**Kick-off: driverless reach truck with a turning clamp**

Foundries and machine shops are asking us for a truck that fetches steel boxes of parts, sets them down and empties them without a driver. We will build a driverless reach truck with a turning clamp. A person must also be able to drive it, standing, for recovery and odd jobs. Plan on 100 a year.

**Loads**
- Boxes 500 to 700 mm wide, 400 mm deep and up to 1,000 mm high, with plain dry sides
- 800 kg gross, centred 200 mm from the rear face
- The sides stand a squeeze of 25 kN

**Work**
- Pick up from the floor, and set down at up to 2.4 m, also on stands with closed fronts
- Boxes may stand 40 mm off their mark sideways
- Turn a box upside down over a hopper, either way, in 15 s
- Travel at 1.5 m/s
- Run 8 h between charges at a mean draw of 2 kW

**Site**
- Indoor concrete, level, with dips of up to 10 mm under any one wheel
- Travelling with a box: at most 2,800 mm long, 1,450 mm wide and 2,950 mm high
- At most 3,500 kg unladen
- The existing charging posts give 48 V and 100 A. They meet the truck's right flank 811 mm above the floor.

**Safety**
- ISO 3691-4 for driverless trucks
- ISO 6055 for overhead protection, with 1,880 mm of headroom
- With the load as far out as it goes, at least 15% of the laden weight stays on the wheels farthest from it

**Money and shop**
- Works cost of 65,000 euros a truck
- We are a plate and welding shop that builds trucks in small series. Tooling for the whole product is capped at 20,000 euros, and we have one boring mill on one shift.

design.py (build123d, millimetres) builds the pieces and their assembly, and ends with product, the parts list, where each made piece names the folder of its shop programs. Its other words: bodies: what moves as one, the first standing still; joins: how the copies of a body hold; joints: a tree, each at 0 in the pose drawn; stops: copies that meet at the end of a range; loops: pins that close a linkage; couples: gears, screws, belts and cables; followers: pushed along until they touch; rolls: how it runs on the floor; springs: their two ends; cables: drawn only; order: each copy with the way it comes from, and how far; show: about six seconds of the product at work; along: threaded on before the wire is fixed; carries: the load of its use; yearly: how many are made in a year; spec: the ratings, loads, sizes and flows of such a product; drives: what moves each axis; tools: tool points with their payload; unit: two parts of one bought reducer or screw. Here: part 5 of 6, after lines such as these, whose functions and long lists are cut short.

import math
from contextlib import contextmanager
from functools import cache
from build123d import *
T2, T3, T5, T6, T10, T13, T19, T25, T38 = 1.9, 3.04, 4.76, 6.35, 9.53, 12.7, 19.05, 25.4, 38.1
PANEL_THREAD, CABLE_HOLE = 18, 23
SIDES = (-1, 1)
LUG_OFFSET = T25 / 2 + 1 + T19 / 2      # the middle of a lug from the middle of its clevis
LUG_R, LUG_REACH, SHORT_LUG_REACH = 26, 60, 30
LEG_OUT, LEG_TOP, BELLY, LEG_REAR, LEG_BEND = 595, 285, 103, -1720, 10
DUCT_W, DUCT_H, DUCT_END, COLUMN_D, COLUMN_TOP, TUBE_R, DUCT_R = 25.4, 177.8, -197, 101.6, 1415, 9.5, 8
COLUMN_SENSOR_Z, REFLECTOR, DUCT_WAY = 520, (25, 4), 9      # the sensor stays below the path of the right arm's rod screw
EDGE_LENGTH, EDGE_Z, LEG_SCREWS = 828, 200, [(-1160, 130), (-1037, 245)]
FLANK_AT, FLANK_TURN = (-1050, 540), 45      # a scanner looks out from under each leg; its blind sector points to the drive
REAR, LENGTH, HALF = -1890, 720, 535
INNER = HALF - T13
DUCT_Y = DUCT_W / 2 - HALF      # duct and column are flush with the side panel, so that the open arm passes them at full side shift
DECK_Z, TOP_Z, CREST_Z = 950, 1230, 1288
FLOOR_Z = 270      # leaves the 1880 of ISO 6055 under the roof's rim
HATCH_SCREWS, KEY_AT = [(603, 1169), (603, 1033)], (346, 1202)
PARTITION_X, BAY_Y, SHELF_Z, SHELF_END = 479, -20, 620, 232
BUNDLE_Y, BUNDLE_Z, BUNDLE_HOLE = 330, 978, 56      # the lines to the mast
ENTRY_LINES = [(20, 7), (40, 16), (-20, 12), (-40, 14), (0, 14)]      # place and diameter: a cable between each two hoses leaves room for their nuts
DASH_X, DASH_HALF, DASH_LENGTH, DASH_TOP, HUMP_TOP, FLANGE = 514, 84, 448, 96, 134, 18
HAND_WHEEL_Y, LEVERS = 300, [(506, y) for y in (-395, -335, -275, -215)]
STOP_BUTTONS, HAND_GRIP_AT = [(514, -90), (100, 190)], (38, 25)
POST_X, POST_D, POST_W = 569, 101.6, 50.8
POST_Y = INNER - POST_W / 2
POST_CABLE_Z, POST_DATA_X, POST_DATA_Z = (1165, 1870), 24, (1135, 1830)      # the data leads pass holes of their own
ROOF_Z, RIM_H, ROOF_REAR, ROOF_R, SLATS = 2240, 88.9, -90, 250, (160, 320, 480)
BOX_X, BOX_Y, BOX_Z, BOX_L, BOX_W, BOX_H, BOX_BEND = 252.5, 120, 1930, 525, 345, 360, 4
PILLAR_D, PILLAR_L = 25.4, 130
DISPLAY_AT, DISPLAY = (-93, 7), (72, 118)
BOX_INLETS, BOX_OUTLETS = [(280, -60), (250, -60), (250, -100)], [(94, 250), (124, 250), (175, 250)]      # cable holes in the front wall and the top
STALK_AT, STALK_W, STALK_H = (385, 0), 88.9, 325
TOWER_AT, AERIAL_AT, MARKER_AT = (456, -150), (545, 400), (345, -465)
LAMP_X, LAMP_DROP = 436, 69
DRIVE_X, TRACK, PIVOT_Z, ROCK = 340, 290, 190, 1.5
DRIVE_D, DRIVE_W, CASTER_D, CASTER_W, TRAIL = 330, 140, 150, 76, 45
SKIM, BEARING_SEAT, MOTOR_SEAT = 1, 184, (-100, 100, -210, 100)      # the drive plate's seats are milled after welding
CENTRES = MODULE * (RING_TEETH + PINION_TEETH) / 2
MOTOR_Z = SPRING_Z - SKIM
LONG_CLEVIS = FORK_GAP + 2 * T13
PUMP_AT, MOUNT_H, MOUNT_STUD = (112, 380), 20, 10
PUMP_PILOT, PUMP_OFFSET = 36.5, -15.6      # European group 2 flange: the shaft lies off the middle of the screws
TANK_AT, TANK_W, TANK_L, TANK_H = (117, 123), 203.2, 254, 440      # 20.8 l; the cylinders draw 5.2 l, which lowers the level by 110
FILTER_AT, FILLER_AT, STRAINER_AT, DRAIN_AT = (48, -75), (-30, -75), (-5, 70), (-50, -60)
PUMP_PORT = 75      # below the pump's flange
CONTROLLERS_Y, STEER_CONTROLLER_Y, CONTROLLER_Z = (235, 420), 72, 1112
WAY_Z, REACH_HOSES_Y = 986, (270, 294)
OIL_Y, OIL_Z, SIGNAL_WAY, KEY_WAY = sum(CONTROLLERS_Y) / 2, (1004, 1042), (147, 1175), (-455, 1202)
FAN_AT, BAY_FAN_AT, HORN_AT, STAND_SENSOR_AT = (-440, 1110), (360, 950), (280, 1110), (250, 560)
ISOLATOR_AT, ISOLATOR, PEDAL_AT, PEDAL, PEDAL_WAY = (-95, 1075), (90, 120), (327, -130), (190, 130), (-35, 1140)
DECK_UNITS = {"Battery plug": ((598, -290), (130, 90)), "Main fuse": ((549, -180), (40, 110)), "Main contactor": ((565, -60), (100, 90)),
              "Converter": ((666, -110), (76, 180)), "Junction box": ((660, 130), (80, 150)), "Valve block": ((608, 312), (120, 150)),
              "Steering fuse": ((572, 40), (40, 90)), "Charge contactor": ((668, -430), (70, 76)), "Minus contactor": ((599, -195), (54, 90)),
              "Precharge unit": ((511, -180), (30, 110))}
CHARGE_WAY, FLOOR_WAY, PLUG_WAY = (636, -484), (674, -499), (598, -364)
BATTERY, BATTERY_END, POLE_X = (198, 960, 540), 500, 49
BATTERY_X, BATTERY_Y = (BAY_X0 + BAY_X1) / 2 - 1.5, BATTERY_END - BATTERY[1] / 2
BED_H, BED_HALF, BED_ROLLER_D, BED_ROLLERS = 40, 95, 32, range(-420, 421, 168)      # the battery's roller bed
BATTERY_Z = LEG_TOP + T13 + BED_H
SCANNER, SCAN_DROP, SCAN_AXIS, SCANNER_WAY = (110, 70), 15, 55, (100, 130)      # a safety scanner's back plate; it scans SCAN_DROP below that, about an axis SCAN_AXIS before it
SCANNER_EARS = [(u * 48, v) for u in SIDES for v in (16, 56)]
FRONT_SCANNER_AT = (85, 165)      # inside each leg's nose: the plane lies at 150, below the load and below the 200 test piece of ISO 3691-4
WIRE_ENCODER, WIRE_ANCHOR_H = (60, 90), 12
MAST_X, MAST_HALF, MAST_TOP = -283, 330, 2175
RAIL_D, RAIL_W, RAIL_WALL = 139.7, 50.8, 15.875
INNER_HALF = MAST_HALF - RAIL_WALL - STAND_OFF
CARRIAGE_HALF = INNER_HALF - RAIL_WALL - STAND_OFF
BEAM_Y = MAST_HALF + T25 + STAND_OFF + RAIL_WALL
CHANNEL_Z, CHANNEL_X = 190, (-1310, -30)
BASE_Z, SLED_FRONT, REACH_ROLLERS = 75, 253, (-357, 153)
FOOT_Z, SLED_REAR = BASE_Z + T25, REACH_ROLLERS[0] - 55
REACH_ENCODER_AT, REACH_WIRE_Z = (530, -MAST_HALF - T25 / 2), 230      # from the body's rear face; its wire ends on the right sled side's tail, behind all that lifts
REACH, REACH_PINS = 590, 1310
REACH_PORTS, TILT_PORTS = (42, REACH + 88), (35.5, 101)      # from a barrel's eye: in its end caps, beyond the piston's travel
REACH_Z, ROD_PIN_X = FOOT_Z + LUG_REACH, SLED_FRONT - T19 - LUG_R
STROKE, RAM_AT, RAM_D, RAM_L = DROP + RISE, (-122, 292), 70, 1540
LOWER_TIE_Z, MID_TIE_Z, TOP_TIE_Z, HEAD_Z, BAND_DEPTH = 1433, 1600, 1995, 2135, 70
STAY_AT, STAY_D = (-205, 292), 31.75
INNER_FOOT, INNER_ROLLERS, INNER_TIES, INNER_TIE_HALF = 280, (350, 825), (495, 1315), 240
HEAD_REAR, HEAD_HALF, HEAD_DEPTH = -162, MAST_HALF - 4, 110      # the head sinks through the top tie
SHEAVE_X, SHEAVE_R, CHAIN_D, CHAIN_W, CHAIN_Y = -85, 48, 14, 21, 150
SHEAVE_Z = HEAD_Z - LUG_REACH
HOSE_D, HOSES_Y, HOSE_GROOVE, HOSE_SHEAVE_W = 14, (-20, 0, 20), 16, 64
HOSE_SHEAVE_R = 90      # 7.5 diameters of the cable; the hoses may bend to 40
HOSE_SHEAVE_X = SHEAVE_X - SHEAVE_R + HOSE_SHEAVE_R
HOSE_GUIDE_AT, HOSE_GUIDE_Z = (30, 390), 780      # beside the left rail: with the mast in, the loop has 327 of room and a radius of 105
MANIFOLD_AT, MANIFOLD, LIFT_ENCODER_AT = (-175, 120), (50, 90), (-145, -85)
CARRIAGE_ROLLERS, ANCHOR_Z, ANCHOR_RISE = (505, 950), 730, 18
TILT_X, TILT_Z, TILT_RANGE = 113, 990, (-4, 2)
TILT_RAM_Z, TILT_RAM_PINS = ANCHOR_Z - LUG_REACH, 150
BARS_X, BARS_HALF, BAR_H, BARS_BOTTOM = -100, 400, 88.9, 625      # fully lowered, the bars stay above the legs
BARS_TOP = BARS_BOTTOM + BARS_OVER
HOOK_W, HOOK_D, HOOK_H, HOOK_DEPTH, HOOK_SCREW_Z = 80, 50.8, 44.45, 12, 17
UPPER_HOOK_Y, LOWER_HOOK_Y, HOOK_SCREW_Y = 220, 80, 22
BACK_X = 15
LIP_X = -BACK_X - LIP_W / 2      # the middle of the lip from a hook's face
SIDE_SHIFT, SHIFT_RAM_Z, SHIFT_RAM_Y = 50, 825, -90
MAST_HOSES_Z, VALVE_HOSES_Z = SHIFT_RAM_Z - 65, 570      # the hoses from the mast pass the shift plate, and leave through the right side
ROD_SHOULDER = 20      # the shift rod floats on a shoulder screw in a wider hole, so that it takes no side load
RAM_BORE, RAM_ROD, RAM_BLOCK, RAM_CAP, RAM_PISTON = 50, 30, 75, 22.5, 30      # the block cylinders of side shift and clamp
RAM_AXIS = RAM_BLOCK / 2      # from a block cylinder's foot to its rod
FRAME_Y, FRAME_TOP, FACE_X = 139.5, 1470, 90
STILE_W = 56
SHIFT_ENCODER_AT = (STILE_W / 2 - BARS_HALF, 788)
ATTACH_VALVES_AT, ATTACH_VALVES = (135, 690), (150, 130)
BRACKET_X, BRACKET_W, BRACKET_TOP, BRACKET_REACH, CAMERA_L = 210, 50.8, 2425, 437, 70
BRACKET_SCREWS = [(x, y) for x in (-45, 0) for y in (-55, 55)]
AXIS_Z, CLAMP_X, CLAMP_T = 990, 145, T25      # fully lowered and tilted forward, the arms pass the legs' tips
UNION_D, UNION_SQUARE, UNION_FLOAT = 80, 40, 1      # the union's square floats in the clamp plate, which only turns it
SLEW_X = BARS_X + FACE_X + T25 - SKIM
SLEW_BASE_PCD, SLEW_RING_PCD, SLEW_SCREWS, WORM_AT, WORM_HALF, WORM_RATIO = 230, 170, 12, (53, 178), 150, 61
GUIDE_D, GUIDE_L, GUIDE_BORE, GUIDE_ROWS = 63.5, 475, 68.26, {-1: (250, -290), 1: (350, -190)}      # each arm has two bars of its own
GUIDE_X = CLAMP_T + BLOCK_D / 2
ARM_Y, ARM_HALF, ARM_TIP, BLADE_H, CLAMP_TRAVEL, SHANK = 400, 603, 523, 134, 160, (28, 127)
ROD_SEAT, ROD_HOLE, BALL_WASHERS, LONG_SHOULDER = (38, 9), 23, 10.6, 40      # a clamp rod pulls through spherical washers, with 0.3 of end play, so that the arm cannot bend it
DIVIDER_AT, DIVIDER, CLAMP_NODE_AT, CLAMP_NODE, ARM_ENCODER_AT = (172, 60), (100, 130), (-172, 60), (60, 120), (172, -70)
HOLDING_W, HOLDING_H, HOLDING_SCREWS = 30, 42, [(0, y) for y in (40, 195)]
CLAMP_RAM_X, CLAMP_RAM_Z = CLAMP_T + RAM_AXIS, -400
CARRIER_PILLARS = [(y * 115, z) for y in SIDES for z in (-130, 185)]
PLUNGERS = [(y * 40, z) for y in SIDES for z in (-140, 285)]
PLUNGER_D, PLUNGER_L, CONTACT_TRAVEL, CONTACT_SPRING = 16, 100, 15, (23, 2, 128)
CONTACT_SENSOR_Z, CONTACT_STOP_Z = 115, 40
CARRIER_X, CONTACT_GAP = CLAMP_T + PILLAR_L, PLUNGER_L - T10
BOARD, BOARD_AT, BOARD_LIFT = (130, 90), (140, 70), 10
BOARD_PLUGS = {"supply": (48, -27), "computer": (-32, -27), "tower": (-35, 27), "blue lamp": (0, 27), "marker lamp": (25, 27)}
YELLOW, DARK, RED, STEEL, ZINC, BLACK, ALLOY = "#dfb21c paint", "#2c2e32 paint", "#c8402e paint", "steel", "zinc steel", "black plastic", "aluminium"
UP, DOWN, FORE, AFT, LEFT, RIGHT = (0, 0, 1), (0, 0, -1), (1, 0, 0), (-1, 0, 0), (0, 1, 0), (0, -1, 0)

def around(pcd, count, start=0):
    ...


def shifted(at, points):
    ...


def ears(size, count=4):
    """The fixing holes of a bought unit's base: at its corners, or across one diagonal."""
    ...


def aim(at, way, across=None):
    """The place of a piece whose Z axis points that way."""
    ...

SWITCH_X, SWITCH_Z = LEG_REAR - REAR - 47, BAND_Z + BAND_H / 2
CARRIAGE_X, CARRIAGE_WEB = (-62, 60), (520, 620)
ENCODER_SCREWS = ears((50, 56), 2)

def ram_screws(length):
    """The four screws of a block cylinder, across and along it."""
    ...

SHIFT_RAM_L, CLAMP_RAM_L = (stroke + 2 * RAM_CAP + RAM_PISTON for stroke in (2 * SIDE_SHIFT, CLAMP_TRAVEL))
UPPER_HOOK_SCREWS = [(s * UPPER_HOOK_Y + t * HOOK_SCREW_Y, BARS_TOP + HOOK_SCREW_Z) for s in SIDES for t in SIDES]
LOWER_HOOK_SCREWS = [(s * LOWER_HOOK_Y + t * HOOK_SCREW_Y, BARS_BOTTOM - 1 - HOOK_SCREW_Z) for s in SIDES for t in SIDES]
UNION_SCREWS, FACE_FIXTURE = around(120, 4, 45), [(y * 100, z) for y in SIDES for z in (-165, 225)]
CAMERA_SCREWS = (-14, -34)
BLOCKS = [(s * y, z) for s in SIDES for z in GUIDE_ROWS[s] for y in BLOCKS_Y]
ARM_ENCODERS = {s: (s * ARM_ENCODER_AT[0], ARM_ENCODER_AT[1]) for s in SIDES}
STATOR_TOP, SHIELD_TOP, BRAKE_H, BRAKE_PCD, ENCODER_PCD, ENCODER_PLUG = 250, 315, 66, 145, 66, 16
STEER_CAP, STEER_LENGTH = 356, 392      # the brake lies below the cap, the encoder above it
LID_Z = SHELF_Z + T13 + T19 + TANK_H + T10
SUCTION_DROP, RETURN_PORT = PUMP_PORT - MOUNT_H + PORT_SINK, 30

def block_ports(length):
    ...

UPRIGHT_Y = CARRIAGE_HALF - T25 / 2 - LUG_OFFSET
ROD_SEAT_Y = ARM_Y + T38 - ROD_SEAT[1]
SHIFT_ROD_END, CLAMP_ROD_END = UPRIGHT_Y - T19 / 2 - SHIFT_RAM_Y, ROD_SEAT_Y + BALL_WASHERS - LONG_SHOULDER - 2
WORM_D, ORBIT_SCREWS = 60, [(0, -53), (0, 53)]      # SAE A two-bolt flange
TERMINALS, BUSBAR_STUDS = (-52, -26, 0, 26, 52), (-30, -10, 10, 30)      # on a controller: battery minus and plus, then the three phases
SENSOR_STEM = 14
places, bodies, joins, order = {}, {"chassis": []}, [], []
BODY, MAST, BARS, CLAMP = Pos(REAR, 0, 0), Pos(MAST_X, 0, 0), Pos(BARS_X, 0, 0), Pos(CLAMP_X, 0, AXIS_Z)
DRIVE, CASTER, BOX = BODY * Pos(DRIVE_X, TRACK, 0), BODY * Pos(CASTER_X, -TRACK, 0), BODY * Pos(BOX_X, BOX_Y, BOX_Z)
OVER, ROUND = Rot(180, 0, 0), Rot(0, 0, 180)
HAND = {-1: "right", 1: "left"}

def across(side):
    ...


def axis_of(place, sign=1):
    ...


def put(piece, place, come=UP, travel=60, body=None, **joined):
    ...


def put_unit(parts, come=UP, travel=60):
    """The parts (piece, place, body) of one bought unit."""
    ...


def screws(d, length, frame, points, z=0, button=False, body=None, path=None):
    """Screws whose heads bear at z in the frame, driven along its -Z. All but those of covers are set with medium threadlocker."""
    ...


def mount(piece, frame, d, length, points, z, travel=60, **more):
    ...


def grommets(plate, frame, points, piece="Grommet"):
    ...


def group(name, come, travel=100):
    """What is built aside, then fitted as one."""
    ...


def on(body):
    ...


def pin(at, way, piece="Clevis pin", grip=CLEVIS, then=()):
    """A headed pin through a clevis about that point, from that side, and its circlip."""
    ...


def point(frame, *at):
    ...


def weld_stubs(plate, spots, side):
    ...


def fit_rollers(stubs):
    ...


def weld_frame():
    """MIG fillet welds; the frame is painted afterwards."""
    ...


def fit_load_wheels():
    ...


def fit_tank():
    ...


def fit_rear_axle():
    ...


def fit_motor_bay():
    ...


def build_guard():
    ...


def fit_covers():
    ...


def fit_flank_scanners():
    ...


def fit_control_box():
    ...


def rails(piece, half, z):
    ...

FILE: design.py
def build_outer_mast():
    """Sled, rails and ties are one weldment."""
    base = put("Sled base", MAST * Pos(0, 0, BASE_Z))
    lugs = [put("Lug", MAST * Pos(ROD_PIN_X, s * LUG_OFFSET, REACH_Z) * OVER, weld=base) for s in SIDES]
    front = put("Sled front", MAST * Pos(SLED_FRONT, 0, FOOT_Z), FORE, weld=[base, *lugs])
    outer = [put(*rail, UP, weld=base) for rail in rails("Outer rail", MAST_HALF, FOOT_Z).values()]
    sides = {s: put("Sled side", MAST * Pos(0, s * (MAST_HALF + T25 / 2), 0), across(s), weld=[base, front, rail]) for s, rail in zip(SIDES, outer)}
    stubs = [stub for s in SIDES for stub in weld_stubs(sides[s], [(x, s * (MAST_HALF + T25), CHANNEL_Z) for x in REACH_ROLLERS], s)]
    middle = put("Middle tie", MAST * Pos(0, 0, MID_TIE_Z), AFT, 160, weld=outer)
    put("Tie band", MAST * Pos(0, 0, MID_TIE_Z), AFT, 320, weld=[middle, *outer])
    lower = put("Lower tie", MAST * Pos(0, 0, LOWER_TIE_Z), AFT, 160, weld=outer)
    stays = [put("Stay", MAST * Pos(STAY_AT[0], s * STAY_AT[1], MID_TIE_Z + T19), weld=middle) for s in SIDES]
    top = put("Top tie", MAST * Pos(0, 0, TOP_TIE_Z), UP, 200, weld=[*outer, *stays])
    for s, rail in zip(SIDES, outer):
        put("Top gusset", MAST * Pos(0, s * (MAST_HALF + T13 / 2), TOP_TIE_Z), across(s), weld=[rail, top])
        put("Lower gusset", MAST * Pos(0, s * (MAST_HALF + T13 / 2), LOWER_TIE_Z), across(s), weld=[rail, lower])
    guide = put("Hose guide", MAST * Pos(0, 0, HOSE_GUIDE_Z), LEFT, weld=outer[1])
    put("Reflector", aim((COLUMN.position.X, -MAST_HALF, COLUMN_SENSOR_Z), RIGHT), RIGHT, 20, glue=outer[0])
    grommets(guide, MAST * Pos(0, 0, HOSE_GUIDE_Z + T10), [HOSE_GUIDE_AT], "Hose grommet")
    put("Wire anchor", MAST * aim((SLED_REAR, REACH_ENCODER_AT[1], REACH_WIRE_Z), AFT), AFT, 20)
    fit_rollers(stubs)
    for s in SIDES:
        fit_anchor(MAST * Pos(SHEAVE_X - SHEAVE_R, s * CHAIN_Y, MID_TIE_Z), T19)
    mount("Wire encoder", MAST * Pos(*LIFT_ENCODER_AT, MID_TIE_Z + T19), 5, 16, ears(WIRE_ENCODER, 2), 4)
    mount("Lift manifold", MAST * Pos(*MANIFOLD_AT, LOWER_TIE_Z) * OVER, 6, 20, ears(MANIFOLD, 2), 8)


def fit_anchor(under, thick):
    """The two nuts set the chain's length, and lock each other against the plate."""
    with group(f"anchor {len(places.get('Chain anchor', ())) + 1}", UP, 60):
        put("Chain anchor", under * Pos(0, 0, thick + ANCHOR_RISE))
        put("Anchor lock nut", under * Pos(0, 0, thick), DOWN, 60)
    put("Anchor nut", under * OVER, DOWN, 40)

def build_lift_carriage():
    plate = put("Anchor plate", MAST * Pos(0, 0, ANCHOR_Z))
    for s in SIDES:
        put("Lug", Pos(TILT_BASE[0], s * LUG_OFFSET, TILT_RAM_Z), DOWN, weld=plate)
    sides = [put("Carriage side", MAST * Pos(0, s * (CARRIAGE_HALF - T25 / 2), 0), across(s), weld=plate) for s in SIDES]
    put("Carriage web", MAST * Pos(CARRIAGE_X[1], 0, 0), FORE, weld=sides)
    stubs = [stub for s, side in zip(SIDES, sides) for stub in weld_stubs(side, [(0, s * CARRIAGE_HALF, z) for z in CARRIAGE_ROLLERS], s)]
    fit_rollers(stubs)
    for s, side in zip(SIDES, sides):
        put("Bush", aim((TILT_AT[0], s * (CARRIAGE_HALF - T25 / 2), TILT_Z), across(s)), across(s), press=side)
        fit_anchor(MAST * Pos(SHEAVE_X + SHEAVE_R, s * CHAIN_Y, ANCHOR_Z), T25)
    ram = aim(TILT_BASE, FORE, DOWN)
    put_unit([("Tilt barrel", ram, "tilt barrel"), ("Tilt rod", ram, "tilt rod")], FORE, 220)
    pin(TILT_BASE, LEFT)


def build_inner_mast():
    head = put("Head plate", MAST * Pos(0, 0, HEAD_Z))
    for s in SIDES:
        put("Lug", MAST * Pos(HOSE_SHEAVE_X, s * (LONG_CLEVIS - T19) / 2, SHEAVE_Z), DOWN, weld=head)
        for y in SHEAVES.values():
            put("Lug", MAST * Pos(SHEAVE_X, y + s * LUG_OFFSET, SHEAVE_Z), DOWN, weld=head)
    web = put("Head web", MAST * Pos(HEAD_REAR, 0, HEAD_Z), AFT, weld=head)
    for s in SIDES:
        put("Head cheek", MAST * Pos(HEAD_REAR + T13, s * (HEAD_HALF - T10 / 2), HEAD_Z), across(s), weld=[head, web])
    inner = {s: put(*rail, FORE, weld=head) for s, rail in rails("Inner rail", INNER_HALF, INNER_FOOT).items()}
    for z in INNER_TIES:
        put("Inner tie", MAST * Pos(-RAIL_D / 2, 0, z), AFT, weld=inner.values())
    for s, (_, place) in rails("Carriage stop", INNER_HALF, MAST_TOP).items():
        put("Carriage stop", place, weld=inner[s])
    fit_rollers([stub for s in SIDES for stub in weld_stubs(inner[s], [(0, s * INNER_HALF, z) for z in INNER_ROLLERS], s)])
    put("Hose sheave", aim(HOSE_SHEAVE_AT, LEFT), DOWN, 160, "hose sheave")
    pin(HOSE_SHEAVE_AT, RIGHT, "Long pin", LONG_CLEVIS)
    for name, y in SHEAVES.items():
        frame = aim(point(MAST, SHEAVE_X, y, SHEAVE_Z), LEFT)
        with on(name), group(name, DOWN, 120):
            put("Bush", frame, LEFT, press=put("Sheave", frame))
        pin(point(MAST, SHEAVE_X, y, SHEAVE_Z), RIGHT if y < 0 else LEFT, then=[(0, 0, -150), (-200, 0, 0)])
    with on("carriage"), group("lift carriage", DOWN, 760):
        build_lift_carriage()


def fit_mast():
    ram = aim(REACH_BASE, FORE, DOWN)
    put_unit([("Reach barrel", ram, "reach barrel"), ("Reach rod", ram, "reach rod")], DOWN, 120)
    pin(REACH_BASE, RIGHT)
    with on("reach"):
        with group("mast", FORE, 900):
            build_outer_mast()
            for s in SIDES:
                foot = MAST * Pos(RAM_AT[0], s * RAM_AT[1], FOOT_Z)
                put_unit([("Lift barrel", foot), ("Lift rod", foot, "inner mast")], UP, 2100)
                screws(12, 45, foot * OVER, [(0, 0)], T25)
            with on("inner mast"):
                with group("inner mast", UP, 2100):
                    build_inner_mast()
                screws(12, 45, MAST * Pos(0, 0, HEAD_Z), [(RAM_AT[0], s * RAM_AT[1]) for s in SIDES], T25)
        pin(REACH_END, RIGHT)
    for s in SIDES:
        mount("Safety scanner", aim((FRONT_SCANNER_AT[0], s * BEAM_Y, FRONT_SCANNER_AT[1]), across(-s), (s, 0, 0)), 6, 16, SCANNER_EARS, 4)


def fit_fork_frame():
    with on("fork frame"):
        with group("fork frame", FORE, 160):
            upper = put("Fork bar", BARS * Pos(0, 0, BARS_TOP))
            uprights = [put("Tilt upright", Pos(TILT_AT[0], s * UPRIGHT_Y, TILT_Z), AFT, weld=upper) for s in SIDES]
            lower = put("Fork bar", BARS * Pos(0, 0, BARS_BOTTOM) * OVER, FORE, weld=uprights)
            for s in SIDES:
                put("Fork stile", BARS * Pos(0, s * (BARS_HALF - STILE_W / 2), 0), FORE, weld=[upper, lower])
                put("Tilt ear", Pos(TILT_AT[0], s * (UPRIGHT_Y + 2 * LUG_OFFSET), TILT_Z), AFT, weld=upper)
                put("Short lug", Pos(TILT_END[0], s * LUG_OFFSET, TILT_RAM_Z) * Rot(0, 90, 0), AFT, weld=lower)
        for s in SIDES:
            pin((TILT_AT[0], s * (CARRIAGE_HALF - T25 / 2), TILT_Z), across(s))
        pin(TILT_END, LEFT)
        mount("Shift encoder", BARS * aim((0, *SHIFT_ENCODER_AT), FORE), 5, 12, ENCODER_SCREWS, 4)


def fit_hook(frame, come):
    with group(f"hook {len(places.get('Hook', ())) + 1}", come, 60):
        hook, lip = put("Hook", frame), frame * Pos(LIP_X, 0, 0)
        liner = put("Hook liner", lip, axis_of(frame, -1), 30)
        put("Liner pin", lip * Pos(0, 0, 0.8), axis_of(frame, -1), 30, press=[hook, liner])
        put("Grease nipple", lip * Pos(0, 0, HOOK_H - HOOK_DEPTH), axis_of(frame), 20)


def fit_shift_frame():
    front, face = BARS * aim((BACK_X + T19, 0, 0), FORE), BARS * aim((FACE_X, 0, AXIS_Z), FORE)
    with on("shift"):
        with group("shift frame", [(0, 0, 16), (300, 0, 0)]):
            plate = put("Shift plate", BARS * Pos(BACK_X, 0, 0))
            sides = [put("Shift side", BARS * Pos(0, s * FRAME_Y, 0), FORE, weld=plate) for s in SIDES]
            put("Face plate", BARS * Pos(FACE_X, 0, AXIS_Z), FORE, 160, weld=sides)
            top = put("Shift top", BARS * Pos(0, 0, FRAME_TOP), weld=sides)
            put("Lifting boss", BARS * Pos(0, 0, FRAME_TOP + T13), weld=top)
            for s in SIDES:
                fit_hook(BARS * Pos(BACK_X, s * UPPER_HOOK_Y, BARS_TOP), AFT)
                screws(12, 40, front, [p for p in UPPER_HOOK_SCREWS if p[0] * s > 0])
            ram = BARS * aim((BACK_X, SHIFT_RAM_Y, SHIFT_RAM_Z), AFT, UP)
            put_unit([("Shift barrel", ram), ("Shift rod", ram, "fork frame")], AFT)
            screws(12, 90, ram, ram_screws(SHIFT_RAM_L), RAM_BLOCK)
            slew = face * Pos(0, 0, T25 - SKIM)
            put_unit([("Slew housing", slew), ("Slew ring", slew, "clamp"), ("Slew worm", WORM, "worm")], FORE, 140)
            screws(16, 45, face * OVER, around(SLEW_BASE_PCD, SLEW_SCREWS, 15))
            put_unit([("Rotator motor", WORM), ("Rotator shaft", WORM, "worm")], RIGHT)
            screws(12, 35, WORM * OVER, ORBIT_SCREWS, 14)
            put_unit([("Union housing", face), ("Union spindle", face, "clamp")], AFT, 220)
            screws(6, 25, face * OVER, UNION_SCREWS, 10)
            mount("Attachment valves", BARS * aim((ATTACH_VALVES_AT[0], -FRAME_Y - T19 / 2, ATTACH_VALVES_AT[1]), RIGHT), 8, 25, ears(ATTACH_VALVES), 10)
        for piece in ("Rod shim", "Rod screw"):
            put(piece, ram * aim((0, SHIFT_ROD_END + ROD_SHOULDER, RAM_AXIS), LEFT), [(0, 50, 0), (-20, 0, 0), (0, 200, 0)], body="fork frame")
        for s in SIDES:
            fit_hook(BARS * Pos(BACK_X, s * LOWER_HOOK_Y, BARS_BOTTOM - 1) * OVER, DOWN)
            screws(12, 40, front, [p for p in LOWER_HOOK_SCREWS if p[0] * s > 0])
        foot = BARS * Pos(BRACKET_X, 0, FRAME_TOP + T13)
        with group("camera bracket", UP):
            post = put("Bracket post", foot * Pos(0, 0, T10), weld=put("Bracket foot", foot))
            put("Bracket arm", BRACKET_ARM, weld=post)
            put("Load camera", BRACKET_ARM * Pos(BRACKET_REACH, 0, 0), FORE)
            screws(5, 16, BRACKET_ARM, [(BRACKET_REACH + x, 0) for x in CAMERA_SCREWS], BRACKET_W / 2, button=True)
        screws(10, 20, foot, BRACKET_SCREWS, T10)


def fit_arm(side):
    hand, out = HAND[side].title(), across(side)
    sockets = [CLAMP * aim((GUIDE_X, side * ARM_Y, z), across(-side)) for z in GUIDE_ROWS[side]]
    with group(f"{HAND[side]} arm", out, GUIDE_L + 20):
        blade = put(f"{hand} arm", CLAMP * Pos(0, side * (ARM_Y + T38 / 2), 0))
        put(f"{hand} doubler", CLAMP * Pos(0, side * (ARM_Y + T38 + T13 / 2), 0), out, weld=blade)
        bosses = [put("Socket boss", socket, across(-side), weld=blade) for socket in sockets]
        for socket, boss in zip(sockets, bosses):
            put("Guide bar", socket, across(-side), 100, press=[boss, blade])
            put("Socket screw", socket * OVER * Pos(0, 0, T38 + T13 - 0.06), out, 40)
        put(f"{hand} pad", CLAMP * Pos(SHANK[1], side * ARM_Y, BLADE_H - ARM_HALF), across(-side), glue=blade)
    seat = CLAMP * aim((CLAMP_RAM_X, side * ROD_SEAT_Y, CLAMP_RAM_Z), out)
    for piece in ("Cone seat", "Ball washer"):
        put(piece, seat, out, 30)
    put("Long rod screw", seat * Pos(0, 0, BALL_WASHERS), out, 80)


def fit_clamp():
    face = CLAMP * aim((CLAMP_T, 0, 0), FORE)
    with on("clamp"):
        with group("clamp plate", FORE, 70):
            plate = put("Clamp plate", CLAMP)
            blocks = [(put("Guide block", frame, FORE, 110, weld=plate), frame) for frame in (CLAMP * aim((GUIDE_X, *at), LEFT) for at in BLOCKS)]
            for guide, frame in blocks:
                put("Guide bush", frame, LEFT, 52, press=guide)
            for s in SIDES:
                ram = CLAMP * aim((CLAMP_T, 2 * s, CLAMP_RAM_Z), FORE, (0, 0, -s))
                put_unit([("Clamp barrel", ram), ("Clamp rod", ram, f"{HAND[s]} arm")], FORE)
                screws(12, 90, ram, ram_screws(CLAMP_RAM_L), RAM_BLOCK)
                mount("Holding valve", ram * Pos(0, 0, RAM_BLOCK), 6, 50, HOLDING_SCREWS, HOLDING_H)
                mount("Wire encoder", face * Pos(*ARM_ENCODERS[s]), 5, 16, ears(WIRE_ENCODER, 2), 4)
            mount("Flow divider", face * Pos(*DIVIDER_AT), 6, 25, ears(DIVIDER, 2), 10)
            mount("Clamp node", face * Pos(*CLAMP_NODE_AT), 5, 16, ears(CLAMP_NODE, 2), 4)
        screws(16, 45, face, around(SLEW_RING_PCD, SLEW_SCREWS, 15))
        for s in SIDES:
            with on(f"{HAND[s]} arm"):
                fit_arm(s)
        for p in CARRIER_PILLARS:
            put("Pillar stud", face * Pos(*p, 20), FORE)
            put("Pillar", face * Pos(*p), FORE)
        carrier = face * Pos(0, 0, PILLAR_L)
        with group("contact plate", FORE):
            put("Contact carrier", CLAMP * Pos(CARRIER_X, 0, 0))
            sensor = carrier * Pos(0, CONTACT_SENSOR_Z, T10)
            put_unit([("Load sensor", sensor), ("Load sensor tappet", sensor, "tappet")], FORE)
            put("Contact stop", carrier * Pos(0, CONTACT_STOP_Z, T10), FORE)
            screws(10, 25, carrier * OVER, [(0, -CONTACT_STOP_Z)])
            for p in PLUNGERS:
                put("Plunger", carrier * Pos(*p) * OVER, AFT, 120, "contact plate")
                put("Contact spring", carrier * Pos(*p, T10), FORE, 110)
            put("Contact plate", CLAMP * Pos(CARRIER_X + PLUNGER_L, 0, 0), FORE, body="contact plate")
        screws(10, 25, carrier, CARRIER_PILLARS, T10)


COLUMN = Pos(DUCT_END - T5 - COLUMN_D / 2, DUCT_Y, LEG_TOP + DUCT_H)
CASTER_AXLE = point(CASTER, -TRAIL, 0, CASTER_D / 2)
TILT_AT, TILT_END = point(MAST, TILT_X, 0, TILT_Z), (BARS_X - T38 - SHORT_LUG_REACH, 0, TILT_RAM_Z)
REACH_BASE, REACH_END = point(MAST, ROD_PIN_X - REACH_PINS, 0, REACH_Z), point(MAST, ROD_PIN_X, 0, REACH_Z)
TILT_BASE = (TILT_END[0] - TILT_RAM_PINS, 0, TILT_RAM_Z)
SHEAVES, HOSE_SHEAVE_AT = {"right sheave": -CHAIN_Y, "left sheave": CHAIN_Y}, point(MAST, HOSE_SHEAVE_X, 0, SHEAVE_Z)
BATTERY_ROLLERS = {f"bed roller {k + 1}": point(BODY, BATTERY_X, BATTERY_Y + y, BATTERY_Z - BED_ROLLER_D / 2) for k, y in enumerate(BED_ROLLERS)}
WORM = aim((SLEW_X + WORM_AT[0], -WORM_HALF, AXIS_Z + WORM_AT[1]), LEFT)
BRACKET_ARM = BARS * Pos(BRACKET_X, 0, BRACKET_TOP - BRACKET_W / 2)

for stage in (weld_frame, fit_load_wheels, fit_tank, fit_rear_axle, fit_motor_bay, build_guard, fit_covers, fit_flank_scanners, fit_control_box, fit_mast, fit_fork_frame, fit_shift_frame, fit_clamp):
    stage()

# ======== Cables, hoses and chains
# 48 V rail: the battery (460 Ah) feeds the 320 A plug by two 50 mm2 leads. Plus runs on through the isolator at the stand and the 250 A fuse to the main contactor, minus
#   through the minus contactor. The charging contacts reach the plug by two 16 mm2 leads through the fused charge contactor (100 A), so they are dead unless the truck is docked.
#   The precharge unit bridges the main contactor by two 2.5 mm2 leads. At each start the minus contactor closes first, then the precharge relay: 5 A at most charge the
#   controllers' 30 mF through 10 ohm. The main contactor closes after 1.5 s, when the controllers report their links within 1 V of the battery, and the relay opens.
#   The busbars feed the traction and pump controllers (350 A a phase, 50 mm2) and, through a 63 A fuse, the steering controller (10 mm2); each drives its motor by three leads
#   of that size. The controllers share 240 A of battery current, which the battery's BMS reports: the truck slows while it lifts. They read the drive outputs of the wheel and steering encoders.
# 24 V rail: the converter (20 A), fed from the fuse and switched off by the key, feeds the junction box. From there one cable of 24 V and CAN runs from controller to
#   controller, and one through the valve block (6 A) and over the hose sheave to the attachment valves. These feed the shift and rotator encoders, the load camera and, by the
#   slip ring, the clamp node, which reads both arm encoders, both grip pressures and the load sensor: the computer lifts only at full pressure with the arms short of their stops, after a trial just clear at two thirds of it.
#   The coils of contactors and precharge relay, the drive and steering brakes (3 A, on one line), both fans, horn, levers, hand wheel, key switch, pedal, BMS, reach encoder, reach and stand sensors and the five
#   safety scanners plug into the junction box; the lift encoder into the valve block.
#   Five cables rise in the left post: the supply of the interface board (4.4 A, fused at 7 A), which feeds the computer and switches the signal tower, blue lamp and marker lamp; the stop circuit's
#   cable to the safety controller; the CAN lead from the junction box's hub to the computer, by which it commands the drives and valves and reads all sensors; and the safety
#   channels of the wheel and steering encoders, which run unbroken to the safety controller. The computer feeds the display, the radio with its two aerials and the navigation scanner.
# Stop circuit: both stop buttons, both bumper switches with their safety edges, the five scanners and the reach encoder run in two channels through the junction box to the
#   safety controller. It picks the scanners' fields from the wheel, steering and reach encoders, and trips on overspeed. Laden and going forward, the one braked wheel gives
#   1.3 m/s2 after 0.2 s. With the mast fully in it allows 1.7 m/s: the stop takes 1.46 m at most, and the field of 2.1 m ends 1.98 m ahead of the load. With the mast anywhere else it
#   allows 0.6 m/s: the stop takes 0.26 m, and the field of 1.4 m ends 0.69 m ahead of the load. At a stand, or with the blades below the legs' tops, the front fields shrink and it allows 0.3 m/s.
#   The flank scanners watch 0.4 m beside each leg, and all that the flank sweeps in a turn. They also look under the legs into the gap between body and mast: while mast or clamp
#   moves, their fields take in that gap up to the sled, and 1.2 m beside the legs. The sled stops within 30 mm.
#   In manual running the pedal must be down; in driverless running the pedal must be up and the stand empty. The safety controller's relays drop both contactors, the precharge relay,
#   the valves' supply and the coils of both brakes, so that these close by their springs; it reads all three mirror contacts before it starts again.
#   For the levers as for the computer, the clamp turns, or sinks below carrying height, only while the reach sensor sees its reflector and the reach encoder reads full reach as well.
#   It turns only from carrying height up, and the mast comes in only with the clamp upright, centred and at carrying height or above.
# Oil: tank, strainer, pump, valve block, return filter. The valve block feeds the reach cylinder, the lift manifold and the attachment valves; these feed the tilt and shift
#   cylinders, the rotator motor and, at 135 bar at most, the rotary union. Behind the union the flow divider gives each clamp cylinder half, and a holding valve on each locks both its chambers.
#   The hoses that move are thermoplastic, SAE 100R18, 210 bar: DN6 bends to a radius of 40, the DN10 lift hose to 55.
# Hoses, steel pipes and leaf chains are drawn as round cables, without their fittings, plugs, clips and links
cables = []
PLUS, MINUS, PHASE, SIGNAL, SAFETY, HOSE = "red rubber", "blue rubber", "orange rubber", "grey rubber", "yellow rubber", "black rubber"


def lay(d, finish, frame, *route, radius=None):
    """A line through these corners, rounded to 3.1 diameters or to a corner's fourth number. A name in the route is the body that carries the corners after it."""
    corners, body, through = [], "chassis", []
    for item in route:
        if isinstance(item, str):
            body = item
        else:
            corners.append((body, (frame * Pos(*item[:3])).position, item[3] if len(item) > 3 else radius or 3.1 * d))
    runs = [(b[1] - a[1]).normalized() for a, b in zip(corners, corners[1:])]
    for (body, at, bend), arrive, leave in zip(corners, runs[:1] + runs, runs + runs[-1:]):
        tangent = bend * math.tan(math.radians(arrive.get_angle(leave)) / 2)
        for p, way in ((at - arrive * tangent, arrive), (at + leave * tangent, leave)):
            if not through or (p - Vector(through[-1][1])).length > 1:
                through.append([body, [round(c, 2) for c in p], [round(c, 4) for c in way]])
    cables.append({"d": d, "finish": finish, "through": through})


TERMINAL_Z, PLUG_Z, BIG_FACE, SMALL_FACE = CONTROLLER_Z - 45, CONTROLLER_Z + 48, PARTITION_X - 72, PARTITION_X - 58
STEER_Y, (TRACTION_Y, PUMP_Y) = STEER_CONTROLLER_Y, CONTROLLERS_Y
STEM_Z, VALVE_X = TOP_Z + T6 - 12, [DECK_UNITS["Valve block"][0][0] + s * 44 for s in SIDES]
WHEEL_ENCODER_TOP, STEER_ENCODER_TOP = MOTOR_Z + SHIELD_TOP + BRAKE_H + 52, MOTOR_Z + STEER_LENGTH
sockets = iter([(x, y) for y in range(76, 170, 13) for x in (632, 648, 664, 680)])      # on top of the junction box


def to_junction(d, finish, *route):
    """The route runs on, at the height of its last corner, to the next free socket."""
    (x, y), (_, last_y, z) = next(sockets), route[-1]
    lay(d, finish, BODY, *route, (x, last_y, z), (x, y, z), (x, y, DECK_Z + 70))


def lay_power():
    (plug_x, _), (bar_x, bar_y) = DECK_UNITS["Battery plug"][0], DECK_UNITS["Main contactor"][0]
    for s, finish in zip(SIDES, (PLUS, MINUS)):
        x, y = PLUG_WAY[0] + s * POLE_X, PLUG_WAY[1]
        lay(13, finish, BODY, (x, y, BATTERY_Z + BATTERY[2] + 10), (x, y, 995), (x, -320, 995))
        x, y, z = CHARGE_WAY[0] + s * 4.6, CHARGE_WAY[1], 811 - s * 6
        lay(9, finish, BODY, (545, -INNER, z), (545, y, z), (x, y, z), (x, y, 1045), (x + 4, -427, 1045), (x + 4, -427, 1010))
        x += 10
        lay(9, finish, BODY, (x + 16, -416, 1010), (x + 16, -416, 1045), (x, -290, 1045), (x, -290, 1010))
        lay(7, finish, BODY, (666 + s * 6, -35, 985), (666 + s * 6, 70, 985))
    y, z = ISOLATOR_AT
    lay(13, PLUS, BODY, (585, -268, 1010), (585, -268, z), (585, y + 13, z), (PARTITION_X, y + 13, z))
    lay(13, PLUS, BODY, (PARTITION_X, y - 13, z), (549, y - 13, z), (549, -205, z), (549, -205, 1000))
    lay(13, PLUS, BODY, (549, -140, 980), (549, -90, 980))
    x = DECK_UNITS["Precharge unit"][0][0]
    lay(4, PLUS, BODY, (540, -150, 1000), (540, -150, 1020), (x, -150, 1020), (x, -150, DECK_Z + 34))
    lay(4, PLUS, BODY, (x + 10, -140, 975), (x + 10, -90, 975))
    for y0, y1 in ((-260, -225), (-165, -90)):
        lay(13, MINUS, BODY, (plug_x, y0, 975), (plug_x, y1, 975))
    lay(7, PLUS, BODY, (569, -150, 992), (628, -150, 992))
    lay(7, MINUS, BODY, (645, -260, 980), (645, -185, 980))
    for stud, y, finish in zip(BUSBAR_STUDS, (PUMP_Y - 26, PUMP_Y - 52, TRACTION_Y - 26, TRACTION_Y - 52), (PLUS, MINUS) * 2):
        x = bar_x + stud
        lay(13, finish, BODY, (x, bar_y, 1024), (x, bar_y, 1110), (x, y, 1110), (x, y, WAY_Z), (364, y, WAY_Z), (364, y, TERMINAL_Z), (BIG_FACE, y, TERMINAL_Z))
    lay(7, PLUS, BODY, (572, -30, WAY_Z), (572, 10, WAY_Z))
    for start, y, finish in (([(530, -30, WAY_Z), (530, STEER_Y - 52, WAY_Z)], STEER_Y - 52, MINUS), ([(552, STEER_Y - 26, WAY_Z)], STEER_Y - 26, PLUS)):
        lay(7, finish, BODY, *start, (392, y, WAY_Z), (392, y, TERMINAL_Z), (SMALL_FACE, y, TERMINAL_Z))
    for k, u in enumerate(TERMINALS[2:]):
        y = TRACTION_Y + u
        x = DRIVE_X - math.sqrt(90 ** 2 - (y - TRACK) ** 2)
        lay(13, PHASE, BODY, (BIG_FACE, y, TERMINAL_Z), (x, y, TERMINAL_Z), "rocker", (x, y, 880), (x, y, MOTOR_Z + SHIELD_TOP))
        x, y = 170 - 45 * k, PUMP_Y + u
        lay(13, PHASE, BODY, (BIG_FACE, y, TERMINAL_Z), (330, y, TERMINAL_Z), (x, 385 + 15 * k, TERMINAL_Z), (x, 385 + 15 * k, SHELF_Z + 2 * T13 + MOUNT_H + 320))
        (x, y), start = shifted((DRIVE_X, TRACK - CENTRES), around(70, 8, 225))[k], STEER_Y + TERMINALS[2 + (k + 2) % 3]
        lay(7, PHASE, BODY, (SMALL_FACE, start, TERMINAL_Z), (x, start, TERMINAL_Z), (x, start, 1000), "rocker", (x, y, 900), (x, y, MOTOR_Z + STEER_CAP))


def lay_body_signals():
    big, small, (way_y, way_z), plug = BIG_FACE - 2, SMALL_FACE - 2, SIGNAL_WAY, TRACK - ENCODER_PLUG
    lay(5, SAFETY, BODY, (630, 70, 1000), (630, 30, 1000), (605, 0, 1000), (605, -30, 1000))
    lay(9, SIGNAL, BODY, (640, 190, 985), (640, 240, 985))
    lay(8, SIGNAL, BODY, (624, way_y, 1020), (624, way_y, PLUG_Z), (385, way_y, PLUG_Z), (385, STEER_Y + 16, PLUG_Z), (small, STEER_Y + 16, PLUG_Z))
    lay(8, SIGNAL, BODY, (small, STEER_Y, PLUG_Z), (370, STEER_Y, PLUG_Z), (370, TRACTION_Y - 17, PLUG_Z), (big, TRACTION_Y - 17, PLUG_Z))
    lay(8, SIGNAL, BODY, (big, TRACTION_Y + 17, PLUG_Z), (370, TRACTION_Y + 17, PLUG_Z), (370, PUMP_Y, PLUG_Z), (big, PUMP_Y, PLUG_Z))
    lay(6, SIGNAL, BODY, (big, TRACTION_Y + 5, PLUG_Z), (DRIVE_X, TRACTION_Y + 5, PLUG_Z), (DRIVE_X, plug, 1110), (DRIVE_X, plug, 1040), "rocker", (DRIVE_X, plug, WHEEL_ENCODER_TOP))
    lay(6, SIGNAL, BODY, (small, STEER_Y - 16, PLUG_Z), (DRIVE_X, STEER_Y - 16, PLUG_Z), (DRIVE_X, TRACK - CENTRES, 1110), (DRIVE_X, TRACK - CENTRES, 1020), "rocker", (DRIVE_X, TRACK - CENTRES, STEER_ENCODER_TOP))
    to_junction(6, SAFETY, "rocker", (300, 248, MOTOR_Z + SHIELD_TOP + BRAKE_H), (300, 248, 900), "chassis", (300, 248, 1020), (300, 248, way_z - 25), (300, way_y, way_z - 25))
    z = MOTOR_Z + SHIELD_TOP + 20      # from the drive's brake to the steering motor's
    lay(5, SAFETY, BODY, "rocker", (DRIVE_X, TRACK - 82.5, z), (DRIVE_X, TRACK - CENTRES + 46, z))
    x, z = BAY_FAN_AT
    to_junction(5, SIGNAL, (x, BAY_Y, z), (x, 10, z), (x, 10, way_z + 25), (x, way_y, way_z + 25))
    x, z = STAND_SENSOR_AT
    to_junction(5, SAFETY, (x, BAY_Y + SENSOR_STEM, z), (x, 50, z), (x, 50, way_z + 7), (x, way_y + 7, way_z + 7))
    risers = iter(shifted(FLOOR_WAY, [(6.5 * k - 13, v) for k in range(5) for v in (3.5, -3.5)]))

    def up_the_bay(d, finish, *route):
        """The route runs on, at the height and x of its last corner, to the next free place in the floor's slot."""
        (x, y), (last_x, last_y, z), socket = next(risers), route[-1], next(sockets)
        lay(d, finish, BODY, *route, *[(last_x, y, z)] * (last_y != y), (x, y, z), (x, y, 1050), (socket[0], -400, 1080), (*socket, 1080), (*socket, DECK_Z + 70))

    nose, lane, eye_top = FRONT_SCANNER_AT[0] - 25 - REAR, BEAM_Y - 8, FRONT_SCANNER_AT[1] + SCANNER[1]      # along the tops of the reach channels
    flank, flank_y, flank_top = FLANK_AT[0] - 25 - REAR, -FLOOR_WAY[1] - 3.5, BELLY + SCANNER[1]
    up_the_bay(6, SAFETY, (nose, lane, eye_top), (nose, lane, 276), (690, lane, 276), (690, 10 - lane, 276), (503, 10 - lane, 276))
    up_the_bay(6, SAFETY, (flank, flank_y, flank_top), (flank, flank_y, 270), (511, flank_y, 270), (511, lane - 8, 270), (682, lane - 8, 270), (682, 18 - lane, 270), (511, 18 - lane, 270))
    up_the_bay(6, SAFETY, (nose, -lane, eye_top), (nose, -lane, 264), (503, -lane, 264))
    up_the_bay(6, SAFETY, (REACH_ENCODER_AT[0] - 24, REACH_ENCODER_AT[1] - 30, 245))
    up_the_bay(6, SAFETY, (SWITCH_X, HALF, SWITCH_Z), (SWITCH_X, 490, SWITCH_Z), (60, 490, SWITCH_Z), (60, -400, SWITCH_Z + 12))
    up_the_bay(6, SAFETY, (SWITCH_X, -HALF, SWITCH_Z))
    up_the_bay(6, SAFETY, (-25, 40, SCANNER_WAY[1]), (-25, *SCANNER_WAY), (75, *SCANNER_WAY))
    column, duct_z, (x, y), socket = DUCT_END - T5 - COLUMN_D / 2 - REAR, LEG_TOP + DUCT_H / 2, next(risers), next(sockets)
    lay(5, SAFETY, BODY, (column, DUCT_Y, COLUMN_SENSOR_Z - PANEL_THREAD / 2), (column, DUCT_Y, duct_z), (800, 4 - INNER, duct_z), (697, 4 - INNER, duct_z),
        (x, y, duct_z + 30), (x, y, 1050), (socket[0], -400, 1080), (*socket, 1080), (*socket, DECK_Z + 70))
    up_the_bay(6, SAFETY, (flank, -flank_y, flank_top), (flank, -flank_y, 215))
    for s in SIDES:
        lay(5, SAFETY, BODY, (LEG_REAR - REAR + 5, s * 608, EDGE_Z + 15), (150, s * 608, EDGE_Z + 15), (150, s * 560, EDGE_Z + 15), (150, s * 560, SWITCH_Z + 38))
    to_junction(5, SIGNAL, (PARTITION_X, *FAN_AT))
    to_junction(5, SIGNAL, (697, -445, 1010), (697, -445, 1135), (697, -380, 1135), (600, -300, 1135), (600, -200, 1135))
    to_junction(5, SIGNAL, (KEY_AT[0], 12 - HALF, KEY_AT[1] + 3), (KEY_AT[0], KEY_WAY[0], KEY_AT[1] + 3))
    z = KEY_AT[1] - 3
    lay(5, SIGNAL, BODY, (KEY_AT[0], 12 - HALF, z), (KEY_AT[0], KEY_WAY[0], z), (690, KEY_WAY[0], z), (690, -110, z), (690, -110, DECK_Z + 60))
    to_junction(6, SIGNAL, (*PLUG_WAY, BATTERY_Z + BATTERY[2]), (*PLUG_WAY, 1122))
    to_junction(5, SAFETY, (599, -195, DECK_Z + 70), (599, -195, 1065))
    y, z = PEDAL_WAY
    to_junction(6, SAFETY, (PEDAL_AT[0] + PEDAL[0] / 2 - 18, PEDAL_AT[1], FLOOR_Z + 12), (PARTITION_X - 20, PEDAL_AT[1], FLOOR_Z + 12), (PARTITION_X - 20, y, FLOOR_Z + 12), (PARTITION_X - 20, y, z))
    x, y = DECK_UNITS["Precharge unit"][0]
    to_junction(5, SAFETY, (x, y, DECK_Z + 34), (x, y, 1040))
    for k, at in enumerate(LEVERS):
        to_junction(5, SIGNAL, (*at, STEM_Z), (*at, 1195 - 6 * k))
    to_junction(6, SAFETY, (*STOP_BUTTONS[0], STEM_Z), (*STOP_BUTTONS[0], 1165))
    to_junction(6, SIGNAL, (DASH_X + 6, HAND_WHEEL_Y, STEM_Z), (DASH_X + 6, HAND_WHEEL_Y, 1195))
    lay(6, SAFETY, BODY, (*STOP_BUTTONS[1], STEM_Z), (*STOP_BUTTONS[1], way_z + 15), (200, way_y, way_z + 15), (656, way_y, way_z + 15), (656, way_y, DECK_Z + 70))
    lay(5, SIGNAL, BODY, (HORN_AT[0], BAY_Y + T13 + 38, HORN_AT[1]), (HORN_AT[0], way_y, HORN_AT[1]), (HORN_AT[0], way_y, way_z), (640, way_y, way_z), (640, way_y, DECK_Z + 70))
    lay(1.5, STEEL, BODY, (REACH_ENCODER_AT[0] + WIRE_ENCODER[0] / 2, REACH_ENCODER_AT[1], REACH_WIRE_Z), "reach", (MAST_X + SLED_REAR - WIRE_ANCHOR_H - REAR, REACH_ENCODER_AT[1], REACH_WIRE_Z))

def lay_guard_signals():
    low, high, back = *POST_CABLE_Z, BOX_Y + BOX_W - T5
    plug = {name: (BOX_X + BOARD_AT[0] + u, back - BOARD_LIFT - 13.6, BOX_Z + BOARD_AT[1] + v) for name, (u, v) in BOARD_PLUGS.items()}
    computer, radio, ends = BOX_X - 5, BOX_X + 100, ((plug["supply"][0], BOX_Y + BOX_INLETS[0][0], high), (BOX_X - 25, BOX_Y + BOX_INLETS[1][0], high))
    for u, finish, end, rest in zip((-5, 5), (SIGNAL, SAFETY), ends, ([(*ends[0][:2], plug["supply"][2]), plug["supply"]], [])):
        x, post = POST_X + u, POST_Y + 5
        lay(9, finish, BODY, (640 + 2 * u, 181, DECK_Z + 70), (640 + 2 * u, 181, low), (x, 250, low), (x, post, low), (x, post, high), (x, end[1], high), end, *rest)
    (low, high), (way_y, way_z), inlet, wheel, steer = POST_DATA_Z, SIGNAL_WAY, BOX_Y + BOX_INLETS[2][0], TRACK + ENCODER_PLUG, TRACK - CENTRES

    def up_the_post(finish, u, start, rest):
        x, post = POST_X + POST_DATA_X + u, POST_Y + 5
        lay(6, finish, BODY, *start(x), (x, 265, low), (x, post, low), (x, post, high), (x, inlet - u, high), *rest(inlet - u))

    to_controller = lambda y: [(BOX_X - 25, y, high)]
    over_the_deck = lambda x, z: [(x, way_y - 7, z), (x, 195, low)]
    up_the_post(SAFETY, -6.2, lambda x: ["rocker", (DRIVE_X + 14, steer + 4.5, STEER_ENCODER_TOP), (DRIVE_X + 14, steer + 4.5, 900), "chassis", (DRIVE_X + 14, way_y - 7, 1020),
                                         (DRIVE_X + 14, way_y - 7, way_z - 6), *over_the_deck(x, way_z - 6)], to_controller)
    up_the_post(SAFETY, 0, lambda x: ["rocker", (DRIVE_X, wheel, WHEEL_ENCODER_TOP), (DRIVE_X, wheel, 940), "chassis", (DRIVE_X, wheel, 1040), (DRIVE_X, wheel, way_z + 8),
                                      (DRIVE_X, way_y - 7, way_z + 8), *over_the_deck(x, way_z + 8)], to_controller)
    up_the_post(SIGNAL, 6.2, lambda x: [(670, 181, DECK_Z + 70), (670, 181, low)],      # CAN, from the hub to the computer
                lambda y: [(computer + 35, y, high), (computer + 35, y - 14, high + 45), (computer + 35, back - 60, BOX_Z + 25), (computer, back - 60, BOX_Z + 25)])
    x, _, z = plug["computer"]
    lay(8, SIGNAL, BODY, plug["computer"], (x, back - 50, z), (computer, back - 50, z))
    lay(6, SIGNAL, BODY, (computer, back - 25, BOX_Z + 5), (radio, back - 25, BOX_Z + 5), (radio, back - 25, BOX_Z - 52))
    lay(6, SAFETY, BODY, (BOX_X - 100, back - 30, BOX_Z - 5), (BOX_X - 100, back - 30, BOX_Z - 52))
    lay(6, SIGNAL, BODY, (BOX_X + DISPLAY_AT[0], back - 70, BOX_Z + DISPLAY_AT[1]), (BOX_X + DISPLAY_AT[0], BOX_Y + 32, BOX_Z + DISPLAY_AT[1]))
    outlets, under, stem = [(BOX_X + x + u, BOX_Y + y) for x, y in BOX_OUTLETS for u in (-4, 4)], ROOF_Z - RIM_H + 26, ROOF_Z + T6 - 12

    def out_of_the_box(k, start, *route):
        (x, y), z = outlets[k], start[-1][2]
        lay(6, HOSE, BODY, *start, (x, y, z), (x, y, route[0][2]), *route)

    from_board = lambda name: [plug[name], (plug[name][0], back - 45, plug[name][2])]
    out_of_the_box(0, [(computer, back - 45, BOX_Z + 115), (computer + 50, back - 45, BOX_Z + 115)], (STALK_AT[0] - 10, 0, under - 12), (STALK_AT[0] - 10, 0, ROOF_Z + 2 * T6 + STALK_H))
    out_of_the_box(1, from_board("tower"), (outlets[1][0], TOWER_AT[1], under - 20), (*TOWER_AT, under - 20), (*TOWER_AT, stem))
    out_of_the_box(2, [(outlets[2][0], back - 45, BOX_Z - 100)], (outlets[2][0], 140, under - 4), (STALK_AT[0] + 8, 0, under - 4), (STALK_AT[0] + 8, 0, ROOF_Z + T6 + 195), (STALK_AT[0] + STALK_W / 2, 0, ROOF_Z + T6 + 195))
    out_of_the_box(3, from_board("blue lamp"), (LAMP_X, 290, ROOF_Z - LAMP_DROP), (LAMP_X, 5 - INNER, ROOF_Z - LAMP_DROP))
    out_of_the_box(4, from_board("marker lamp"), (outlets[4][0], MARKER_AT[1], under - 10), (*MARKER_AT, under - 10), (*MARKER_AT, stem))
    out_of_the_box(5, [(radio + 45, back - 25, BOX_Z - 110), (outlets[5][0], back - 25, BOX_Z - 110)], (*AERIAL_AT, under - 20), (*AERIAL_AT, stem))


def lay_body_hoses():
    (x, y), port_z, (filter_x, filter_y) = shifted(PUMP_AT, [(0, PUMP_OFFSET)])[0], SHELF_Z + T13 + MOUNT_H - PUMP_PORT, shifted(TANK_AT, [FILTER_AT])[0]
    lay(30, HOSE, BODY, (x, TANK_AT[1] + STRAINER_AT[1] + 30, port_z), (x, y - 50, port_z))
    lay(18, HOSE, BODY, (x + 52, y, port_z), (250, y, port_z), (250, y + 20, 830), (250, OIL_Y, OIL_Z[0]), (VALVE_X[0], OIL_Y, OIL_Z[0]))
    z = LID_Z + RETURN_PORT
    lay(18, HOSE, BODY, (VALVE_X[0], OIL_Y, OIL_Z[1]), (300, OIL_Y, OIL_Z[1]), (filter_x, OIL_Y, z), (filter_x, filter_y + 48, z))
    for y, lane, port in zip(REACH_HOSES_Y, (92, 112), REACH_PORTS):
        x = REACH_BASE[0] - REAR + port
        lay(12, HOSE, BODY, (VALVE_X[0], y, WAY_Z), (441, y, WAY_Z), (441, y, 1170 - y), (464, lane, 892 - lane), (464, lane, REACH_Z), "reach barrel", (x, lane, REACH_Z), (x, 31.5, REACH_Z), radius=40)


def lay_mast_lines():
    riser, faller, (manifold_x, manifold_y) = SHEAVE_X - SHEAVE_R, SHEAVE_X + SHEAVE_R, MANIFOLD_AT
    console = REAR + LENGTH - MAST_X

    def bundle(k):
        """One of five lines: from the valve block, through the hose entry, in a hanging loop to the hose guide, and round the left rail."""
        (u, v), port = around(27, 5)[k], BUNDLE_Y + ENTRY_LINES[k][0]
        x, y = HOSE_GUIDE_AT[0] - v, HOSE_GUIDE_AT[1] + u
        return [(REAR + VALVE_X[1] - MAST_X, port, BUNDLE_Z), (console + 75 + v, port, BUNDLE_Z, 120 + v), "reach", (-500 + v / 3, y, 640 + v, 200 - v),
                (x, y, 660 + v, 105 - v), (x, y, 1150 - v, 80 - v), (-205 - u, y, 1150 - v, 80 + u), (-205 - u, 240, 1150 - v)]

    x, y = LIFT_ENCODER_AT
    lay(ENTRY_LINES[0][1], HOSE, MAST, *bundle(0), (riser, 40, 1200), (riser, 40, 1660), (-205, 40, 1660), (-205, y, 1660), (x - WIRE_ENCODER[0] / 2, y, 1660))
    top, front = SHEAVE_Z + HOSE_SHEAVE_R, HOSE_SHEAVE_X + HOSE_SHEAVE_R
    for k, y, x in zip((2, 3, 4), HOSES_Y, (-14, 3, 20)):
        x, side = x - MAST_X, -196
        lay(ENTRY_LINES[k][1], HOSE, MAST, *bundle(k), (riser, y, 1200), (riser, y, MID_TIE_Z + 30), "inner mast", (riser, y, top, HOSE_SHEAVE_R), (front, y, top, HOSE_SHEAVE_R),
            "carriage", (front, y, MAST_HOSES_Z, 70), "shift", (BARS_X + BACK_X - MAST_X, y, MAST_HOSES_Z), (x, y, MAST_HOSES_Z), (x, y, VALVE_HOSES_Z), (x, side, VALVE_HOSES_Z),
            (x, side, ATTACH_VALVES_AT[1] - 63), radius=SHEAVE_R)
    lay(ENTRY_LINES[1][1], HOSE, MAST, *bundle(1), (manifold_x, manifold_y, 1200), (manifold_x, manifold_y, LOWER_TIE_Z - 60), radius=60)
    lay(1.5, STEEL, MAST, "reach", (LIFT_ENCODER_AT[0] + 12, LIFT_ENCODER_AT[1], MID_TIE_Z + T19 + 62), "inner mast", (LIFT_ENCODER_AT[0] + 12, LIFT_ENCODER_AT[1], HEAD_Z))
    for s in SIDES:
        y, z = s * CHAIN_Y, LOWER_TIE_Z - 34
        lay(12, STEEL, MAST, "reach", (manifold_x, manifold_y + s * 29, z), (manifold_x, s * 180, z), (RAM_AT[0], s * 225, z), (RAM_AT[0], s * (RAM_AT[1] - RAM_D / 2), z))
        lay(CHAIN_D, "blackened steel", MAST, "reach", (riser, y, MID_TIE_Z + T19 + ANCHOR_RISE + 40), "inner mast", (riser, y, SHEAVE_Z + SHEAVE_R), (faller, y, SHEAVE_Z + SHEAVE_R),
            "carriage", (faller, y, ANCHOR_Z + T25 + ANCHOR_RISE + 40), radius=SHEAVE_R)


def lay_attachment_lines():
    (valve_x, valve_z), wall, world = (BARS_X + ATTACH_VALVES_AT[0], ATTACH_VALVES_AT[1]), -FRAME_Y - T19 / 2, Pos()
    top, back, window = valve_z + 63, valve_z + 30, MAST_HOSES_Z - 10
    lane, motor, union_top = BARS_X + FACE_X - 30, SLEW_X + WORM_AT[0], AXIS_Z + UNION_D / 2      # the lane lies between shift plate and face plate
    for s, shift_port, tilt_port in zip(SIDES, block_ports(SHIFT_RAM_L), TILT_PORTS):
        x, (ram, y), over = valve_x + 10 + s * 20, (BARS_X + BACK_X - RAM_AXIS, SHIFT_RAM_Y + shift_port), SHIFT_RAM_Z + RAM_BLOCK / 2 + 62
        lay(10, HOSE, world, "shift", (x, wall, back), (x, s * 100, back), (lane, s * 100, back), (lane, s * 100, over - 90), (lane, y, over), (ram, y, over), (ram, y, over - 62))
        x, port = valve_x + 10 + s * 7, TILT_BASE[0] + tilt_port
        lay(10, HOSE, world, "shift", (x, wall, back), (x, s * 72, back), (-20, s * 72, back), (lane - 15, s * 72, window), (BARS_X + BACK_X, s * 72, window), "fork frame", (-185, s * 72, window),
            *([(-205, -85, TILT_RAM_Z)] if s < 0 else []), "tilt barrel", (port, s * 85, TILT_RAM_Z), (port, s * 38, TILT_RAM_Z))
        lay(12, HOSE, world, "shift", (motor + s * 10, -205, top), (motor + s * 10, -205, AXIS_Z + WORM_AT[1] - 37))
        z = 1125 + s * 8
        lay(12, HOSE, world, "shift", (10 + s * 8, -200, top), (10 + s * 8, -200, z), (-125 - s * 8, -200, z), (-125 - s * 8, s * 14, z), (lane, s * 14, z), (lane, s * 14, union_top - 3))
    lay(5, HOSE, world, "shift", (motor, -214, top), (motor, -214, 900), (motor, -300, 1000), (motor, -300, AXIS_Z + WORM_AT[1] - 42))
    lay(6, HOSE, world, "shift", (-15, -175, top), (-15, -175, 1095), (-80, -175, 1095), (-80, 0, 1095), (-80, 0, AXIS_Z), (BARS_X + FACE_X - 45, 0, AXIS_Z))
    post, arm = BARS_X + BRACKET_X, BRACKET_TOP - BRACKET_W / 2
    lay(7, HOSE, world, "shift", (0, -172, top), (0, -172, 1330), (0, 0, 1330), (post, 0, 1330), (post, 0, arm), (post + BRACKET_REACH - 45, 0, arm))
    y, z = SHIFT_ENCODER_AT
    lay(5, HOSE, world, "fork frame", (-35, y + 11, z + 24), (-35, y + 50, z + 24), "shift", (-16, -210, z + 40), (-16, -210, top))
    lay(1.5, STEEL, world, "fork frame", (-50, y + 28, z - 12), "shift", (-50, wall, z - 12))
